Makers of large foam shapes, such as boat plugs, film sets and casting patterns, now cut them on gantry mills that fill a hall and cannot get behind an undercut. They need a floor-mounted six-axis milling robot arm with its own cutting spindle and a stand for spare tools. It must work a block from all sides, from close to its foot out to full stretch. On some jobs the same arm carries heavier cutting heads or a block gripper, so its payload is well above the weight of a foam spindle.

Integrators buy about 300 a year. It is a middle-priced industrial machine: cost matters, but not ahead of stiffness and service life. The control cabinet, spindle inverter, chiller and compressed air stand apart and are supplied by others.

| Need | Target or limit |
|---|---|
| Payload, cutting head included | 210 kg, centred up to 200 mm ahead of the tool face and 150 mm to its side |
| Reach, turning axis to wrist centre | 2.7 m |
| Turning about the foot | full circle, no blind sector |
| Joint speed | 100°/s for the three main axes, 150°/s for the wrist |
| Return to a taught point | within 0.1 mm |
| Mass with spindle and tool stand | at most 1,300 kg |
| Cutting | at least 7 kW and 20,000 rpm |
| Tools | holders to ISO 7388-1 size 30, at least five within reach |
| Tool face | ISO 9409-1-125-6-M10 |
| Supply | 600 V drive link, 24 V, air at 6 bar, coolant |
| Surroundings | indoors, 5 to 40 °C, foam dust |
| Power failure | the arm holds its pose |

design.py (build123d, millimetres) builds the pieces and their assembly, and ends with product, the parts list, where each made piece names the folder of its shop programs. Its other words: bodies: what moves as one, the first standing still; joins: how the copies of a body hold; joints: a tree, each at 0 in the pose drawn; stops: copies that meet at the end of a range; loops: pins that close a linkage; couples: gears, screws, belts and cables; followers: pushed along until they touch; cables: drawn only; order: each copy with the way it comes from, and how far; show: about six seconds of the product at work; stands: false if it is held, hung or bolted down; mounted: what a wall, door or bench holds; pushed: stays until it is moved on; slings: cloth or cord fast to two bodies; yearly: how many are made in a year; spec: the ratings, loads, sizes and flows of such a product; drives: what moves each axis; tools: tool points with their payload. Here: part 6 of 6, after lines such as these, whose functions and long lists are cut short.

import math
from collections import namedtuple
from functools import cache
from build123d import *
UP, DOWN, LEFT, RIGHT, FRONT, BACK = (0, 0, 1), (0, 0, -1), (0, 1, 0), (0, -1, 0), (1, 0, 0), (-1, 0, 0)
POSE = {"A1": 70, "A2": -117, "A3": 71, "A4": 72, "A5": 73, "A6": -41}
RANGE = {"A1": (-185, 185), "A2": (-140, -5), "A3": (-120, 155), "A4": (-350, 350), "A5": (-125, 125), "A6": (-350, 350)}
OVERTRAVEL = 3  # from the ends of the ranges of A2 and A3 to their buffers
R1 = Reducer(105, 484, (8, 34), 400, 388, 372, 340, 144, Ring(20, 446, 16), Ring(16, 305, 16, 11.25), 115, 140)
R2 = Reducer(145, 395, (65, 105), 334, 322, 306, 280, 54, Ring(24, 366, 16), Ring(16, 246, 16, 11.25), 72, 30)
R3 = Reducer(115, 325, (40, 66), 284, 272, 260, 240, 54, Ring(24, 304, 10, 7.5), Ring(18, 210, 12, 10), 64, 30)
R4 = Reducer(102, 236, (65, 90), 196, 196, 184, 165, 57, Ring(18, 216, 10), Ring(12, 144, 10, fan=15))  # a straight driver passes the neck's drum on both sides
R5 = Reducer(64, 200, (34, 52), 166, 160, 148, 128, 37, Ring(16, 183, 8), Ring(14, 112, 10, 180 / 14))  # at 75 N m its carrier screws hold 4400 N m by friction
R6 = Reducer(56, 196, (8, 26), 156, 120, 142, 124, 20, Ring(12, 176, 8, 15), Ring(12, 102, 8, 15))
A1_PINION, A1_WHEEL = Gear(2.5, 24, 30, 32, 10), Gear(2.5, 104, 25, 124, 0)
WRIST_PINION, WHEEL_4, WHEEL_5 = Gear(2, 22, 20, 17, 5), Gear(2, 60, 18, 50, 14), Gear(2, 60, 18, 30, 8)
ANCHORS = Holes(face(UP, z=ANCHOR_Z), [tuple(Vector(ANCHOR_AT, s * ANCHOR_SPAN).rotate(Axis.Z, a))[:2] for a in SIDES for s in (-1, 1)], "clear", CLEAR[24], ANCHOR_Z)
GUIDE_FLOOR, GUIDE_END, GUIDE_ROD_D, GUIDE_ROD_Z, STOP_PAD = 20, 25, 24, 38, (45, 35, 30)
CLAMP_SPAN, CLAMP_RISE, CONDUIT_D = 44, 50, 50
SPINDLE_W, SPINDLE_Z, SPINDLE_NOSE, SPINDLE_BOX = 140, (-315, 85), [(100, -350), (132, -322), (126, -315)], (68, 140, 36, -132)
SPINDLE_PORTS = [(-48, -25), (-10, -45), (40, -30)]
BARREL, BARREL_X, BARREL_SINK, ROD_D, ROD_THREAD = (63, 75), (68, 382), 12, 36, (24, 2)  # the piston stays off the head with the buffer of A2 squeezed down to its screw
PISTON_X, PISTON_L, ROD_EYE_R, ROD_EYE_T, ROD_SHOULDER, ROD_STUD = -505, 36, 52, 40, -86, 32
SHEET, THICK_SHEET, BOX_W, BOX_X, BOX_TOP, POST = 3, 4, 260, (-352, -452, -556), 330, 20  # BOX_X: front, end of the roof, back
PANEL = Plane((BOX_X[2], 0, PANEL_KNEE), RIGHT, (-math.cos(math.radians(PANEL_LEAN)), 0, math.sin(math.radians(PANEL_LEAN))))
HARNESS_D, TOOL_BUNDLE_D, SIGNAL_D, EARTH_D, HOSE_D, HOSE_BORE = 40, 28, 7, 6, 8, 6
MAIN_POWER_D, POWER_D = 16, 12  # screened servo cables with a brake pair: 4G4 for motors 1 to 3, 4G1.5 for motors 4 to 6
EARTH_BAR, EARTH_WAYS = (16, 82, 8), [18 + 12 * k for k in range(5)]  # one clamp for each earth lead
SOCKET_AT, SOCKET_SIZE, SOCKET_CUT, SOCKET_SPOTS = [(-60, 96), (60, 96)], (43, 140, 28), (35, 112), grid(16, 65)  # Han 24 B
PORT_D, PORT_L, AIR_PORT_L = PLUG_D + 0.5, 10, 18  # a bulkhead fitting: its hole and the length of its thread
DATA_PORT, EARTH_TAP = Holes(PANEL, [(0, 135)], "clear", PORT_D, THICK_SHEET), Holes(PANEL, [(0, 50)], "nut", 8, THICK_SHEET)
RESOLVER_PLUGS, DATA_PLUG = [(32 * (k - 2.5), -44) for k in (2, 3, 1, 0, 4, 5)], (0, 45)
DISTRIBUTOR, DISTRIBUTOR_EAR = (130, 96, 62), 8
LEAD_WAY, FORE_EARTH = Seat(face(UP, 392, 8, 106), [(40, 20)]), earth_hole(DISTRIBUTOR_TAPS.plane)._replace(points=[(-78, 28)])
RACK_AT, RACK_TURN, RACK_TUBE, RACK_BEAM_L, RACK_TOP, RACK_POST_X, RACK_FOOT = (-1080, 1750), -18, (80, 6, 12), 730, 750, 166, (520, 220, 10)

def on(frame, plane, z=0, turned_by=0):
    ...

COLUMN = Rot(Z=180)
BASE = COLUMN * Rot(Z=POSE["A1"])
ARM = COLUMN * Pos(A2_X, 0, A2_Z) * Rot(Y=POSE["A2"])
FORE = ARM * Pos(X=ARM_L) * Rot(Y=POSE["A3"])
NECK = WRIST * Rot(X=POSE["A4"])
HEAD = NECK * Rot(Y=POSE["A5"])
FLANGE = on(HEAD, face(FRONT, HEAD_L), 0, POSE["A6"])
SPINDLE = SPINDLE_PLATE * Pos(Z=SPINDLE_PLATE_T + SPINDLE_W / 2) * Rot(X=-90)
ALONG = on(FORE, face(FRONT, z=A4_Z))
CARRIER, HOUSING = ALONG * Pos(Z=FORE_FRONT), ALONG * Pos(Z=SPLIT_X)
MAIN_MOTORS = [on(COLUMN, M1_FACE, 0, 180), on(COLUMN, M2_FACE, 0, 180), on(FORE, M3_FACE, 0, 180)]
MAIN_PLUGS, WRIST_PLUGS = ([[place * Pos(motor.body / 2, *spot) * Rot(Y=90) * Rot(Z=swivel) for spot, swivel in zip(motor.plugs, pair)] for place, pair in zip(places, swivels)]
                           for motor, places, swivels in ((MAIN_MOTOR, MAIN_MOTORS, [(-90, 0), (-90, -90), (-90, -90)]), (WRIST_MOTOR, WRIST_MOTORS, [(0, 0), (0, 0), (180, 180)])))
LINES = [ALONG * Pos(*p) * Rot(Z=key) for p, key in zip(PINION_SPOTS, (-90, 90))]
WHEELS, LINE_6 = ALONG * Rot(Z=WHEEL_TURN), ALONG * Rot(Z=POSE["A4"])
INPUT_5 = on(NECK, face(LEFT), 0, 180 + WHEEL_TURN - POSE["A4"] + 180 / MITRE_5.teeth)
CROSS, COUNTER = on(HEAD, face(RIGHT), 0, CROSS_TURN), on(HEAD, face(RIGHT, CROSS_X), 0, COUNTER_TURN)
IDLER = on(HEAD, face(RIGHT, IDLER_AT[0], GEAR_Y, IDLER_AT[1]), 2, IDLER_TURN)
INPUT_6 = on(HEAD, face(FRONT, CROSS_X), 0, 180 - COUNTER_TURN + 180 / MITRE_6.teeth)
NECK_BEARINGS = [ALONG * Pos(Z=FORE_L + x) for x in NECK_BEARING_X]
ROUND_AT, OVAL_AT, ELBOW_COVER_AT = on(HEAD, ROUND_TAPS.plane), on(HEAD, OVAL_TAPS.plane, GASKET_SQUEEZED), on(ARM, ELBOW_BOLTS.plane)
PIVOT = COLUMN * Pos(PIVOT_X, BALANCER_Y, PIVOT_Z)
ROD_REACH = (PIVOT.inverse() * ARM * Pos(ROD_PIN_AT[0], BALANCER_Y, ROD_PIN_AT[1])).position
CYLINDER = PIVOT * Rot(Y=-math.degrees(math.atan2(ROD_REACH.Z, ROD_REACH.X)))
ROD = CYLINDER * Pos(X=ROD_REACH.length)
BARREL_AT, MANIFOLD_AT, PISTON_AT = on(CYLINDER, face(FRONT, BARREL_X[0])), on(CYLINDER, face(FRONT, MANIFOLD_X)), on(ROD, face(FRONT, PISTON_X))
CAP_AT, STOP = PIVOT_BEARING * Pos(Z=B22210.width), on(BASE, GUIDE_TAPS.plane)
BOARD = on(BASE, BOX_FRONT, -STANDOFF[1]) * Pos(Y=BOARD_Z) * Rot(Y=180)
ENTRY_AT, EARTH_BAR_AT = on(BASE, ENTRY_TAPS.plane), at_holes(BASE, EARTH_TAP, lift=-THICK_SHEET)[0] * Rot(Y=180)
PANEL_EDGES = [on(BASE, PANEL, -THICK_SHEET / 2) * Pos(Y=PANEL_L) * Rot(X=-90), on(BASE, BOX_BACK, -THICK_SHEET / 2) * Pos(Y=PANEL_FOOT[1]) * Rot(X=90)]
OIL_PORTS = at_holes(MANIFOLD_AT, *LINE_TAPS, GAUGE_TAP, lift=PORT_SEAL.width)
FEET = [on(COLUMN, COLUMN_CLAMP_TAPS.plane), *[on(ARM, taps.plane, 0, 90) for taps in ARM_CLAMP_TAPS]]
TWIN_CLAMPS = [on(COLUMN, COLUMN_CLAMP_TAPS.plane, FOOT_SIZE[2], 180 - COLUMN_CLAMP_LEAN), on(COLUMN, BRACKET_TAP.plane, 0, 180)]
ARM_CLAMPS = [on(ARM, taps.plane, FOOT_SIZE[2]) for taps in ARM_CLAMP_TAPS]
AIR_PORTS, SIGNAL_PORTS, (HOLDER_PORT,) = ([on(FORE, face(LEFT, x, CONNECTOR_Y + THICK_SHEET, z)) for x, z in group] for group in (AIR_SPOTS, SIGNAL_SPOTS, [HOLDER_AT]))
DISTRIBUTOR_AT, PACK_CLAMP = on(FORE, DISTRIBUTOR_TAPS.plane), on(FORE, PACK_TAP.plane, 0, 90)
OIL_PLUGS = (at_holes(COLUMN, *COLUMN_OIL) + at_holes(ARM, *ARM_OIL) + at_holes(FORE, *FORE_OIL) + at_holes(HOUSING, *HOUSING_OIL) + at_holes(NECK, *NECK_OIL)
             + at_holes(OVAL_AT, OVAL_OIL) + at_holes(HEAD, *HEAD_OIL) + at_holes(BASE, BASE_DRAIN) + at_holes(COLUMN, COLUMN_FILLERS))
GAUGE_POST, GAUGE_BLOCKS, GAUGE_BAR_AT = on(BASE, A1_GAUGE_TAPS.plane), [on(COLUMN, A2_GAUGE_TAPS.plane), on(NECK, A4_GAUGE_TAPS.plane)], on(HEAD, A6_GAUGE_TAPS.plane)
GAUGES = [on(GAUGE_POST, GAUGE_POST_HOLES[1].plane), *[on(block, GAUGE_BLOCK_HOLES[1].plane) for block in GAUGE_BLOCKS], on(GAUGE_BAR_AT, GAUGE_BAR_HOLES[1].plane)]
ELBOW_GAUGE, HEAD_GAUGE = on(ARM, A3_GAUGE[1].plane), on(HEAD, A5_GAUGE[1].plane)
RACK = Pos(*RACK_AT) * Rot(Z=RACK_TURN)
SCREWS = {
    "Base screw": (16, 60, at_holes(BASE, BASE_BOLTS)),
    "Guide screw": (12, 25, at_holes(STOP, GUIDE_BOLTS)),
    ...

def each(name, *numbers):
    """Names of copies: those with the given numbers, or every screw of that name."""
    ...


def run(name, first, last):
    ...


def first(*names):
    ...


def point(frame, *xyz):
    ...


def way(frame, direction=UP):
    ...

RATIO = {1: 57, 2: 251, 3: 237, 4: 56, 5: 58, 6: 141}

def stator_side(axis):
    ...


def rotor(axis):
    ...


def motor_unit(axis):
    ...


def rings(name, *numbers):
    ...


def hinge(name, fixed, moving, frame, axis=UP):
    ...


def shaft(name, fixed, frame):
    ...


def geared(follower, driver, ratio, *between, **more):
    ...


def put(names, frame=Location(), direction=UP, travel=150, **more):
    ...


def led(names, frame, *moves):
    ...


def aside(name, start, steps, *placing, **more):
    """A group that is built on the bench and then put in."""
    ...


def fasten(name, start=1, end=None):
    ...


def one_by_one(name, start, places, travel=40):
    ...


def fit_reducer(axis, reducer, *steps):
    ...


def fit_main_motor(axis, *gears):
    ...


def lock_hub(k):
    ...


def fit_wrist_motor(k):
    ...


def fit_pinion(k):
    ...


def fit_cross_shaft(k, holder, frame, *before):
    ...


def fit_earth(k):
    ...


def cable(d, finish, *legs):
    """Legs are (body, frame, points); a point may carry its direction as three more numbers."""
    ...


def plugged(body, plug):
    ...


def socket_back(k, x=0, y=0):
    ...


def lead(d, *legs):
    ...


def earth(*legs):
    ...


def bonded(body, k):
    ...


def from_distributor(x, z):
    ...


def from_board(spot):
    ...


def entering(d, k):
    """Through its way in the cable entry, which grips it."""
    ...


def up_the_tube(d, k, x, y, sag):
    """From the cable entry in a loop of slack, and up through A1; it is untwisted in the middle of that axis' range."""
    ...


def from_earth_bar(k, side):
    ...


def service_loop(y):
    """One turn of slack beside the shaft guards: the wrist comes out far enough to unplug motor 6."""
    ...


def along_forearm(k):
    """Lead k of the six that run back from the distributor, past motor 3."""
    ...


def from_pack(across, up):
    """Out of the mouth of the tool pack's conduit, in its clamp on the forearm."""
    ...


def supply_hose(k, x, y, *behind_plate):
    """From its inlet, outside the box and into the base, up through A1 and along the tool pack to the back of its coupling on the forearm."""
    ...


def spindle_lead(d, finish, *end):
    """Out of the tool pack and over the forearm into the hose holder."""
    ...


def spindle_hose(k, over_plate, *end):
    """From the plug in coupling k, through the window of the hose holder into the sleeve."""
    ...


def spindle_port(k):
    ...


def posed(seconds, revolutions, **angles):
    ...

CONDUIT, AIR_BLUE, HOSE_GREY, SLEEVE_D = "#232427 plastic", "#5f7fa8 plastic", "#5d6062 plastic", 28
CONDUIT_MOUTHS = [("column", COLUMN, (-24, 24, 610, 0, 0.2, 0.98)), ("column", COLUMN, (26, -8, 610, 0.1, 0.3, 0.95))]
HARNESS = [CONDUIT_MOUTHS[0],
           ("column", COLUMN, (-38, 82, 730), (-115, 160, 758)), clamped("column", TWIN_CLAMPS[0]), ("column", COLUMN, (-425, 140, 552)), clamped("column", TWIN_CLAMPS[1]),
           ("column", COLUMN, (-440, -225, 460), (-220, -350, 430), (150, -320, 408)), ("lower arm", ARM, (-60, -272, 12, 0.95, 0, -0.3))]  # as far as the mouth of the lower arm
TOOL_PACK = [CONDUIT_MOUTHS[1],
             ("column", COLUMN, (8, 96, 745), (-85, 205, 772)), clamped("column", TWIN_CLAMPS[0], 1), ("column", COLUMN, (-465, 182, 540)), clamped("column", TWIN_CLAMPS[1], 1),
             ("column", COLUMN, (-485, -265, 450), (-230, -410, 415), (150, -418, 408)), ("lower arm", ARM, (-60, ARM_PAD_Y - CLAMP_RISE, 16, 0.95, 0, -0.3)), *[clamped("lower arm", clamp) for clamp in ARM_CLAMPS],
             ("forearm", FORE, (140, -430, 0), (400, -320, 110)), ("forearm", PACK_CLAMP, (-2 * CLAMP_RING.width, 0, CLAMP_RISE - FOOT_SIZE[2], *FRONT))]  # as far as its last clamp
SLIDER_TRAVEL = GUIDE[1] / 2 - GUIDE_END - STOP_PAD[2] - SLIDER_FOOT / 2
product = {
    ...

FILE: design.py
    "joints": [
        hinge("A1", "base", "column", COLUMN, DOWN), hinge("A2", "column", "lower arm", ARM, LEFT), hinge("A3", "lower arm", "forearm", FORE, LEFT),
        hinge("A4", "forearm", "wrist neck", NECK, FRONT), hinge("A5", "wrist neck", "swing head", HEAD, LEFT), hinge("A6", "swing head", "flange", FLANGE),
        shaft("spindle", "flange", SPINDLE), shaft("centre gear", "column", COLUMN), shaft("rotor 1", "column", MAIN_MOTORS[0]), shaft("rotor 2", "lower arm", MAIN_MOTORS[1]),
        shaft("rotor 3", "forearm", MAIN_MOTORS[2]), shaft("input 4", "forearm", HOUSING), shaft("rotor 4", "forearm", LINES[0]),
        shaft("input 5", "swing head", INPUT_5), shaft("hollow shaft", "wrist neck", NECK_BEARINGS[0]), shaft("rotor 5 with A4", "forearm", LINES[1]), shaft("rotor 5", "rotor 5 with A4", LINES[1]),
        shaft("input 6", "swing head", INPUT_6), shaft("counter shaft", "swing head", COUNTER), shaft("idler", "swing head", IDLER), shaft("cross shaft", "swing head", CROSS),
        shaft("rotor 6 with A5", "wrist neck", CARRIER), shaft("rotor 6", "rotor 6 with A5", CARRIER),
        hinge("cylinder", "column", "cylinder", PIVOT, LEFT),
        {"name": "piston rod", "type": "slide", "on": "cylinder", "moves": "piston rod", "at": point(PISTON_AT), "axis": way(PISTON_AT),
         "range": [BARREL_X[0] - ROD_REACH.length - PISTON_X, BARREL_X[1] - ROD_REACH.length - PISTON_X - PISTON_L]},
        {"name": "stop slider", "type": "slide", "on": "base", "moves": "stop slider", "at": point(STOP, 0, 0, GUIDE_ROD_Z), "axis": way(STOP, LEFT), "range": [-SLIDER_TRAVEL, SLIDER_TRAVEL]},
    ],
    "loops": [{"between": ["piston rod", "lower arm"], "at": point(ROD), "axis": way(ROD, LEFT)}],
    "slings": [["Bellows-1", "cylinder", "piston rod"]],
    "followers": [{"joint": "stop slider", "between": ["Stop slider-1", "Column-1"], "pushed": True}],
    # Half a degree past the range of A1, its lug has pushed the slider onto a ring buffer.
    # The buffers bear the drives' peak torque and a run onto them at set-up speed (250 mm/s, about 15 J); they are not meant to stop the arm from full speed.
    # The controller brakes each axis before the end of its range, and its two-channel watch on place and speed lets the brakes fall in a runaway.
    # The controller ends A4, A5 and A6; their ranges are the bare robot's, and with the spindle's hose on it keeps A4 and A6 to about half a turn each way
    "stops": [
        *[{"joint": axis, "at": limit + side * OVERTRAVEL - POSE[axis], "between": [f"Stop buffer-{k}", link]}
          for axis, link, numbers in (("A2", "Column-1", (2, 1)), ("A3", "Lower arm-1", (4, 3))) for limit, side, k in zip(RANGE[axis], (-1, 1), numbers)],
        *[{"joint": "stop slider", "at": side * SLIDER_TRAVEL, "between": ["Stop slider-1", f"Ring buffer-{k}"]} for side, k in ((1, 1), (-1, 2))],
    ],
    # The wrist is a differential: motor 5 also turns with A4, and motor 6 with A4 and A5. Each rotor has one pair of bearings in the forearm;
    # the share of the other axes stands as a second hinge, "rotor 5 with A4" or "rotor 6 with A5", which carries those bearings
    # Rotor 2 runs in the column, and input 5 and the cross shaft in the neck; they are counted against the next link, which changes a ratio by one
    "couples": [
        geared("centre gear", "A1", RATIO[1], "A1 reducer input-1", "A1 crank-1", unit=True),
        geared("rotor 1", "centre gear", -A1_WHEEL.teeth / A1_PINION.teeth, "A1 pinion-1", "A1 reducer input-1"),
        *[geared(f"rotor {axis}", f"A{axis}", RATIO[axis] - (axis == 2), f"A{axis} reducer input-1", f"A{axis} crank-1", unit=True) for axis in (2, 3)],
        *[geared(f"input {axis}", f"A{axis}", -RATIO[axis] - (axis == 5), f"A{axis} reducer input-1", f"A{axis} reducer carrier-1", unit=True) for axis in (4, 5, 6)],
        geared("rotor 4", "input 4", -WHEEL_4.teeth / WRIST_PINION.teeth, "Wrist pinion-1", "A4 wheel-1"),
        geared("hollow shaft", "input 5", RATIO[5] / (RATIO[5] + 1), "Large mitre gear-1", "Large mitre gear-2"),
        geared("rotor 5", "hollow shaft", -WHEEL_5.teeth / WRIST_PINION.teeth, "Wrist pinion-2", "A5 wheel-1"),
        geared("rotor 5 with A4", "A4", -WHEEL_5.teeth / WRIST_PINION.teeth, "Wrist pinion-2", "A5 wheel-1"),
        geared("counter shaft", "input 6", -1, "Small mitre gear-3", "Small mitre gear-4"),
        geared("idler", "counter shaft", -1, "Idler gear-1", "Transfer gear-2"),
        geared("cross shaft", "idler", -1, "Transfer gear-1", "Idler gear-1"),
        geared("rotor 6", "cross shaft", 1, "Small mitre gear-1", "Small mitre gear-2"),
        geared("rotor 6 with A5", "A5", -1, "Small mitre gear-1", "Small mitre gear-2"),
    ],
    # Rated torque is the motor's at stall through the gearing, less losses, or the reducer's if that is lower; at top speed two thirds of the motor's last for good.
    # Motor 6 turns with A4 as well as A5
    "drives": [
        *[{"joint": f"A{axis}", "by": [stator_side(axis)[0], rotor(axis)], "rated": rated, "peak": peak, "speed": speed, "brake": True, **({"with": f"A{axis - 1}"} if axis > 4 else {})}
          for axis, (rated, peak, speed) in enumerate(((4400, 10000, 123), (6500, 16000, 115), (4900, 12000, 112), (1400, 3300, 179), (1200, 3000, 172), (600, 1500, 219)), 1)],
        {"joint": "spindle", "by": ["Spindle stator-1", "Spindle shaft-1"], "rated": 6.4, "peak": 7.6, "speed": 144000},
    ],
    "tools": [{"on": "Tool flange-1", "at": point(FLANGE), "payload_kg": 210}],
    # Supply, all from the cabinet, through the connector box:
    #   600 V link: six servo amplifiers -> Power socket-1 -> motors 1 to 3 (24 A, 64 A peak) and 4 to 6 (10 A, 24 A peak), each on its power lead
    #   24 V 8 A: brake output -> Power socket-1 -> two cores in each power lead -> the six brakes
    #   24 V 0.4 A and data: Signal socket-1 -> Resolver board -> one lead of four screened pairs to each resolver and winding thermistor
    #   380 V 18 A from the spindle inverter, 24 V for the clamp and standstill sensors: Power socket-2 -> tool pack -> hose holder -> spindle
    #   The two-channel stop circuit in the cabinet cuts amplifiers and inverter and lets the brakes fall. Each earth lead has its own clamp on the Earth bar.
    # Leads of motors 3 to 6 run in the harness as far as the distributor.
    # Two hoses of 6 bar air, and flow and return of the coolant (3 l/min from the chiller, which take 0.9 kW out of the spindle), pass neither box nor distributor:
    #   Air coupling-5 to -8 on the media bracket -> tool pack -> Hose elbow, Air coupling and Coupling plug 1 to 4 on the connector plate -> hose holder -> spindle
    "cables": [
        # through A1, harness and tool pack run as loose bundles in braided sleeves, which twist over 0.9 m; their conduits begin in the column
        *[lead(d, socket_back(k), *up_the_tube(d, 0, x, y, 45), CONDUIT_MOUTHS[k]) for k, (d, x, y) in enumerate(((HARNESS_D, -8, 27), (TOOL_BUNDLE_D, 20, -16)))],
        # harness
        cable(CONDUIT_D, CONDUIT, *HARNESS, ("lower arm", ARM, (200, -270, -6), (500, -270, 0), (940, -272, 0), (1090, -318, -22)),
              ("forearm", FORE, (150, -362, 62), (310, -250, 125)), ("forearm", DISTRIBUTOR_AT, (-32, -DISTRIBUTOR[1] / 2, 31, *LEFT))),
        # tool pack
        cable(CONDUIT_D, CONDUIT, *TOOL_PACK, from_pack(0, 0)),
        # data line to the resolver board, and leads of resolvers 3 to 6 into the harness
        lead(SIGNAL_D, from_board(DATA_PLUG), ("base", on(BASE, PANEL), (*DATA_PORT.points[0], -PORT_L, *UP))),
        *[lead(SIGNAL_D, from_board(spot), ("base", on(BASE, PANEL) * Pos(*SOCKET_AT[0]), (12 - 8 * k, 35, -16, *UP))) for k, spot in enumerate(RESOLVER_PLUGS[2:])],
        # earth: from its bar to both power sockets and to each of the four large castings
        *[earth(from_earth_bar(k + 3, side), ("base", EARTH_BAR_AT, (47 * side, EARTH_WAYS[k + 3], 45), (66 * side, EARTH_WAYS[k + 3], 16 - THICK_SHEET, *DOWN))) for k, side in enumerate((-1, 1))],
        earth(from_earth_bar(0, -1), entering(EARTH_D, 0), ("base", BASE, (-300, 0, 150)), bonded("base", 0)),
        earth(from_earth_bar(1, 1), *up_the_tube(EARTH_D, 1, -40, 17, 100), ("column", COLUMN, (-42, 42, 505, *LEFT)), bonded("column", 1)),
        earth(from_earth_bar(2, 1), *up_the_tube(EARTH_D, 2, -37, 28, 90), *HARNESS, bonded("lower arm", 2)),
        earth(from_distributor(-40, 7), ("forearm", DISTRIBUTOR_AT, (-59, 70, 6, *BACK)), bonded("forearm", 3)),
        # motors 1 and 2
        lead(MAIN_POWER_D, socket_back(0, -8, -34), *up_the_tube(MAIN_POWER_D, 0, -28, -6, 55), ("column", COLUMN, (-44, 15, 540), (-64, 59, 565), (-107, 98, 574), (-203, 113, 591)), plugged("column", MAIN_PLUGS[0][0])),
        lead(SIGNAL_D, from_board(RESOLVER_PLUGS[0]), ("base", BASE, (-410, 10, 160, *DOWN)), *up_the_tube(SIGNAL_D, 0, -43, 4, 80), ("column", COLUMN, (-58, 18, 550), (-65, 60, 580), (-107, 99, 587), (-216, 116, 618), (-315, 81, 575)), plugged("column", MAIN_PLUGS[0][1])),
        lead(MAIN_POWER_D, socket_back(0, 8, -34), *up_the_tube(MAIN_POWER_D, 1, -14, -22, 55), ("column", COLUMN, (20, -38, 550, 0.8, 0, 0.6), (116, 36, 562), (176, 108, 545)), plugged("column", MAIN_PLUGS[1][0])),
        lead(SIGNAL_D, from_board(RESOLVER_PLUGS[1]), ("base", BASE, (-410, -10, 160, *DOWN)), *up_the_tube(SIGNAL_D, 1, -31, -25, 80), ("column", COLUMN, (-25, -43, 537), (29, -32, 570), (92, 35, 568), (231, 137, 565), (243, 207, 554)), plugged("column", MAIN_PLUGS[1][1])),
        # motors 3 to 6
        lead(MAIN_POWER_D, *along_forearm(0), ("forearm", FORE, (-136, 112, -38, *DOWN), (-129, 137, -82), (-114, 186, -82)), plugged("forearm", MAIN_PLUGS[2][0])),
        lead(SIGNAL_D, *along_forearm(1), ("forearm", FORE, (-146, 130, -60, *DOWN), (-132, 190, -122), (-114, 270, -124)), plugged("forearm", MAIN_PLUGS[2][1])),
        lead(POWER_D, *along_forearm(4), ("forearm", FORE, (-204, 108, 22)), plugged("forearm", WRIST_PLUGS[0][0])),
        lead(SIGNAL_D, *along_forearm(5), ("forearm", FORE, (-196, 120, 34), (-262, 92, 52)), plugged("forearm", WRIST_PLUGS[0][1])),
        lead(POWER_D, *along_forearm(2), ("forearm", FORE, (-153, 114, -85, *DOWN), (-202, 106, -136)), plugged("forearm", WRIST_PLUGS[1][0])),
        lead(SIGNAL_D, *along_forearm(3), ("forearm", FORE, (-160, 127, -60, *DOWN), (-215, 108, -108)), plugged("forearm", WRIST_PLUGS[1][1])),
        *[lead(d, ("forearm", on(FORE, LEAD_WAY.plane), (x, 8, 0, *DOWN), (x, 13, -34), (x, 40, -70)), service_loop(48 + x), plugged("forearm", plug)) for d, x, plug in zip((POWER_D, SIGNAL_D), (-6, 6), WRIST_PLUGS[2])],
        # sensor lines from the tool pack to the connector plate, and the jumper on it
        *[lead(SIGNAL_D, from_pack(14, 0), ("forearm", FORE, (482, 60 + 8 * k, 122)), ("forearm", port, (0, 0, -PORT_L, *UP))) for k, port in enumerate(SIGNAL_PORTS[1:])],
        lead(SIGNAL_D, ("forearm", SIGNAL_PORTS[2], (0, 0, 20, *UP)), ("forearm", FORE, (350, 214, 120), (288, 204, 107), (263, 200, 46), (290, 202, -14), (360, 214, -40)), ("forearm", SIGNAL_PORTS[0], (0, 0, 20, *DOWN))),
        # air and coolant from the base to the connector plate
        supply_hose(0, 40, 15, (512, 98, 104), (486, 133, 30)), supply_hose(1, 34, 26, (505, 94, 100), (474, 133, 38), (424, 133, 10, *BACK)),
        supply_hose(2, 26, 14, (498, 90, 96), (470, 124, 62)), supply_hose(3, 26, 34, (491, 86, 100), (458, 112, 76), (410, 130, 58)),
        # spindle: sleeve with the sensor cores, and in it the motor cable and the four hoses
        spindle_lead(SLEEVE_D, HOSE_GREY, (*SPINDLE_PORTS[0], 240, *DOWN), spindle_port(0)),
        spindle_lead(16, "#c99a86 plastic", (-14, -70, 250), (0, -88, 80, *DOWN), (0, -88, -32, *DOWN)),
        spindle_hose(0, [], (-12, -62, 230), (-30, -80, 122), (-91, -72, 74), (-115, -56, 34), (-SPINDLE_W / 2, -40, -12, *FRONT)),
        spindle_hose(1, [(-104, -18)], (*SPINDLE_PORTS[1], 230, *DOWN), spindle_port(1)),
        spindle_hose(2, [], (0, -58, 220), (46, -80, 122), (52, -100, 74), (22, -100, 50), (6, -SPINDLE_W / 2, 46, *LEFT)),
        spindle_hose(3, [(-114, -62)], (*SPINDLE_PORTS[2], 230, *DOWN), spindle_port(2)),
    ],
    "order": [
        # Base and column are joined on a turning stand, where a straight driver reaches the base screws from below.
        {"group": "pedestal", "steps": [
            {"put": ["Base-1"]}, put("Cable tube-1", travel=50), put("Carrier O-ring-1", travel=280), put(["Oil plug-15", "Tube bush-2"], BASE, DOWN, 30), *fit_earth(1),
            put("Stop guide-1"), fasten("Guide screw"), put(["Stop slider-1", "Ring buffer-1", "Ring buffer-2"]), put("Guide rod-1", STOP, LEFT, 310), put("Set screw-1"), put("Gauge post-1"), fasten("Gauge post screw"),
            *aside("column", "Column-1", [put("Tube seal-1", COLUMN, DOWN, 220), put(each("Oil plug", 16, 17), travel=450), *fit_reducer(1, R1), fasten("Ring screw")], COLUMN, UP, 280),
            put(each("Base screw"), BASE, DOWN, 280)]},
        {"put": ["@pedestal"]}, *[led(f"Anchor bolt-{k}", BASE, (0, 0, 70), (*spot, 0)) for k, spot in enumerate(ANCHORS.points, 1)],
        put("Tube bush-1", travel=300), put("Gauge block-1", GAUGE_BLOCKS[0]), fasten("Gauge block screw", 1, 2),
        put("Rating plate-1", COLUMN, LEFT), fasten("Blanking screw"),
        *fit_earth(2), put("Carrier O-ring-2", COLUMN, RIGHT), put("Motor O-ring-1", travel=300), put("Motor O-ring-2", COLUMN, LEFT, 200),
        *aside("lower arm", "Lower arm-1", [*fit_reducer(2, R2), fasten("Hub screw"), *fit_earth(3), put("Carrier O-ring-3", ARM, LEFT)], ARM, RIGHT, 200), fasten("Cheek screw"),
        *fit_main_motor(1, "A1 pinion-1", "End washer-1"), *fit_main_motor(2, "A2 reducer input-1"),
        *aside("forearm", "Forearm-1", [put("Input seal-1", FORE, RIGHT), *fit_reducer(3, R3), fasten("A3 case screw")], FORE, LEFT, 100), fasten("Elbow screw"),
        *aside("elbow cover", "Elbow cover-1", [put("Elbow cover O-ring-1", ELBOW_COVER_AT, DOWN)], ELBOW_COVER_AT), fasten("Elbow cover screw"), *fit_main_motor(3, "A3 reducer input-1", "Sealing washer-1"),
        *aside("wrist drive", "Gear housing-1", [
            *fit_reducer(4, R4), fasten("A4 case screw"), put(each("Wave washer", 1, 2), ALONG, DOWN), put(["A4 wheel-1", "Dowel-7", "Dowel-8"], ALONG, DOWN), put("A4 circlip-1", ALONG, DOWN),
            *aside("neck", "Wrist neck-1", [
                *aside("hollow shaft", "A5 hollow shaft-1", [
                    put([*rings("Neck bearing", 1), "Needle bearing-1"], ALONG, DOWN, 200), put([*rings("Neck bearing", 2), "Needle bearing-2"], ALONG), put("Large shim-1", ALONG),
                    put(each("Wheel key", 1, 2), WHEELS, FRONT)], ALONG, DOWN, 220),
                led("Large mitre gear-1", NECK, (40, 0, 0), (0, 100, 0)), *one_by_one("Oil plug", 9, OIL_PLUGS[8:10]),  # the gear is pressed home through the port in the drum
                put("Needle bearing-3", ALONG), put("Wrist O-ring-1", NECK, BACK, 220), put("Small O-ring-1", NECK, RIGHT)], ALONG, UP, 220),
            put(each("Neck screw"), NECK, FRONT, 300), put("A5 wheel-1", ALONG, DOWN), put("A5 circlip-1", ALONG, DOWN), put(rings("Wheel bearing", 1), ALONG, DOWN), put("Bearing circlip-1", ALONG, DOWN),
            *aside("inner shaft", "A6 inner shaft-1", [put("Small key-1", LINE_6, FRONT), put("Small mitre gear-1", ALONG), put("Thrust bearing-1", ALONG, DOWN, 400)], ALONG, UP, 500),
            put("Thrust bearing-2", ALONG, DOWN), put("Long key-1", LINE_6, FRONT, 20), put("Shaft coupling hub-1", ALONG, DOWN), put("Sealing cap-1", ALONG),
            *aside("motor carrier", "Motor carrier-1", [*fit_pinion(1), *fit_pinion(2)], ALONG, DOWN), fasten("Carrier screw"),
            put(["Wrist O-ring-2", "Coupling sleeve-1"], ALONG, DOWN), *aside("motor 6", motor_unit(6), [put("Motor coupling hub-1", ALONG, UP, 50), lock_hub(5)], ALONG, DOWN),
            fasten("Wrist motor screw", 9, 12), put(each("Shaft guard", 1, 2), ALONG, DOWN, 260)], ALONG, UP, 460), fasten("Wrist screw"),
        put("Swing head-1", HEAD, FRONT, 220), put("Trunnion seal-1", CROSS), *fit_cross_shaft(1, "Trunnion-1", CROSS, put(rings("Support bearing", 1), CROSS, DOWN)), *fit_cross_shaft(2, "Bearing sleeve-1", COUNTER),
        put("Idler pin-1", CROSS), *aside("idler", "Idler gear-1", [put(rings("Small bearing", 5), CROSS, DOWN), put("Idler spacer-1", CROSS), put(rings("Small bearing", 6), CROSS)], CROSS), put("Idler circlip-1", CROSS),
        put("Oval gasket-1", CROSS), put("Oval cover-1", CROSS), fasten("Oval cover screw"),
        *fit_reducer(5, R5, put("Large shim-2", INPUT_5, DOWN), led("Wheel key-3", INPUT_5, (5, 0, 0), (0, 0, -60)), put("Large mitre gear-2", INPUT_5, DOWN)), fasten("A5 carrier screw"), fasten("A5 case screw"),
        *aside("round cover", "Round cover-1", [put("Round cover O-ring-1", ROUND_AT, DOWN)], ROUND_AT), fasten("Round cover screw"),
        *fit_reducer(6, R6, put("Small shim-3", INPUT_6, DOWN), put("Small key-2", INPUT_6, FRONT), put("Small mitre gear-4", INPUT_6, DOWN)), fasten("A6 case screw"),
        *aside("flange", "Tool flange-1", [put("Small O-ring-2", FLANGE, DOWN)], FLANGE), fasten("Flange screw"),
        *fit_wrist_motor(1), *fit_wrist_motor(2),
        *one_by_one("Stop buffer", 1, SCREWS["Buffer screw"][2]), *one_by_one("Buffer screw", 1, SCREWS["Buffer screw"][2]),

        *aside("counterbalance", "Cylinder eye-1", [
            put(rings("Pivot bearing", 1), CYLINDER, RIGHT), put(run("Tie rod", 1, 4), BARREL_AT),
            *aside("barrel", "Cylinder barrel-1", [put("Barrel O-ring-1", BARREL_AT, DOWN), put("Barrel O-ring-2", BARREL_AT)], BARREL_AT, UP, 400),
            *aside("piston", "Piston-1", [put(["Piston seal-1", "Guide ring-1"], BARREL_AT, DOWN), put("Guide ring-2", BARREL_AT),
                                          *aside("piston rod", "Piston rod-1", [put("Piston O-ring-1", BARREL_AT, DOWN)], BARREL_AT)], BARREL_AT, UP, 400),
            *aside("cylinder head", "Cylinder head-1", [
                *aside("gland", "Rod gland-1", [put(["Gland O-ring-1", "Rod seal-1"], BARREL_AT), put("Rod wiper-1", BARREL_AT)], BARREL_AT, DOWN),
                put(each("Accumulator washer", 1, 2), BARREL_AT, DOWN), put(each("Accumulator", 1, 2), BARREL_AT, DOWN), *one_by_one("Port washer", 1, OIL_PORTS),
                *[put(name, port) for name, port in zip(first("Line plug", "Filling valve", "Pressure gauge"), OIL_PORTS)]], BARREL_AT, UP, 400),
            put(run("Tie nut", 1, 4), BARREL_AT), *aside("bellows", "Bellows-1", [put("Bellows clip-1", BARREL_AT, DOWN), put("Rod clip-1", BARREL_AT)], BARREL_AT), put("Rod eye-1", BARREL_AT), put(rings("Rod bearing", 1), ROD, RIGHT),
            put("Eye spacer-1", ROD, LEFT), put("Eye spacer-2", ROD, RIGHT), put("Pivot pin-1", CYLINDER, LEFT)],
            CYLINDER, RIGHT, 300, turn={"at": point(PIVOT), "axis": way(PIVOT, LEFT), "angle": 15}),
        put("Pivot screw-1", COLUMN, LEFT, 220), put("Pivot cap-1", CAP_AT), fasten("Cap screw"), put("Rod pin-1", ARM, RIGHT), fasten("Pin screw"),
        *one_by_one("Oil plug", 1, OIL_PLUGS[:8], 20), *one_by_one("Oil plug", 11, OIL_PLUGS[10:14], 20),
        put("Gauge block-2", GAUGE_BLOCKS[1]), fasten("Gauge block screw", 3, 4), put("Gauge bar-1", GAUGE_BAR_AT), fasten("Gauge bar screw"),
        *one_by_one("Zeroing cartridge", 1, GAUGES, 30), put("A3 zeroing cartridge-1", ELBOW_GAUGE, UP, 80), put("A5 zeroing cartridge-1", HEAD_GAUGE, UP, 60),
        *aside("connector box", "Box body-1", [put(run("Standoff", 1, 6), BASE, FRONT), put(["Resolver board-1", "Cable entry-1"], BOARD), fasten("Board screw"), fasten("Entry screw"),
                                               put(each("Box post", 1, 2), BOARD, UP, 250), fasten("Post screw", 1, 4)], BASE, BACK, 200),
        fasten("Box screw"),
        *aside("plug panel", "Plug panel-1", [put([*each("Power socket", 1, 2), "Signal socket-1", "Earth screw-1"], on(BASE, PANEL)), fasten("Socket screw"), put(each("Box post", 3, 4), BASE, FRONT),
                                              put(["Panel nut-1", "Earth bar-1"], EARTH_BAR_AT, UP, 30), put("Earth nut-1", EARTH_BAR_AT, UP, 30), *one_by_one("Edge seal", 1, PANEL_EDGES),
                                              fasten("Post screw", 5, 6), fasten("Post screw", 7, 8)], BASE, BACK),
        *[led(f"{name}-{k}", BASE, (0, y, 0), (-220, 0, 0)) for name in ("Box gasket", "Box side") for k, y in ((1, -5), (2, 5))],
        *[put([*each("Blanking plug", 2 * k - 1, 2 * k), f"Large blanking plug-{k}", f"Small blanking plug-{k}"], BASE, side) for k, side in ((1, RIGHT), (2, LEFT))], fasten("Post screw", 9, 12), fasten("Post screw", 13, 14),
        *aside("media bracket", "Media bracket-1", [put(run("Air coupling", 5, 8), BASE, BACK), put(run("Panel nut", 11, 14), BASE, FRONT)], BASE, (-0.8, 0.6, 0)), fasten("Media bracket screw"),
        *one_by_one("Clamp foot", 1, FEET), fasten("Foot screw", 1, 2), fasten("Foot screw", 3, 6), put("Hose bracket-1", COLUMN, LEFT), fasten("Bracket screw"),
        *one_by_one("Twin clamp", 1, TWIN_CLAMPS), put("Clamp nut-1", COLUMN, FRONT, 15), *one_by_one("Conduit clamp", 1, [*ARM_CLAMPS, PACK_CLAMP]), *fit_earth(4), put("Distributor-1", FORE), fasten("Distributor screw"),
        *aside("connector plate", "Connector plate-1", [put([*run("Air coupling", 1, 4), *run("Signal socket", 2, 5), "Hose holder-1"], FORE, LEFT), put(run("Panel nut", 2, 10), FORE, RIGHT),
                                                        put(run("Hose elbow", 1, 4), FORE, RIGHT)], FORE, LEFT),
        fasten("Connector plate screw"), put(run("Coupling plug", 1, 4), FORE, LEFT),
        put("Flange pin-1", FLANGE), put("Adapter plate-1", FLANGE), fasten("Adapter screw"), put(each("Dowel", 9, 10), FLANGE),
        *aside("spindle", first("Spindle body", "Spindle stator", "Spindle shaft"), [put(each("Dowel", 11, 12), FLANGE, DOWN), put("Spindle plate-1", FLANGE, DOWN), fasten("Spindle screw")], FLANGE), fasten("Plate screw"),
        *aside("tool rack", "Rack foot-1", [put(each("Rack post", 1, 2)), put("Rack beam-1")]), put(run("Rack anchor", 1, 4), travel=RACK_TOP + 50), put(run("Tool fork", 1, 6)), put(run("Fork washer", 1, 12)), fasten("Fork screw"),
        put(run("Tool holder", 1, 6) + each("Ball cutter", 1, 2) + run("Flat cutter", 1, 3), RACK, RIGHT),
    ],
    "show": [
        posed(1.6, 1, A1=-14, A2=-72, A3=98, A4=0, A5=-26, A6=0),
        posed(0.9, 4, A1=14),
        posed(0.4, 5, A2=-63, A3=96, A5=-33),
        posed(0.9, 8, A1=-14),
        posed(0.8, 11, A1=-6, A2=-55, A3=80, A4=-50, A5=-48, A6=85),
        posed(1.0, 14, A1=8, A2=-44, A3=66, A4=50, A5=-48, A6=-85),
        posed(1.6, 15, **POSE),
    ],
    "spec": {"grams": 1155000,  # 1070 kg of arm, and an estimate of 40 kg for the spindle set and 45 kg for the rack
             "mates": [["Tool flange-1", "PCD 125"]],
             "loads": [{"in": "Cylinder barrel-1", "bar": 350}, {"joint": "stop slider", "newtons": 34000}]},  # the accumulators' rating, and A1's peak torque at its lug
    "stands": False,
    "mounted": ["Base-1", *run("Anchor bolt", 1, 8), "Rack foot-1", *run("Rack anchor", 1, 4)],
}
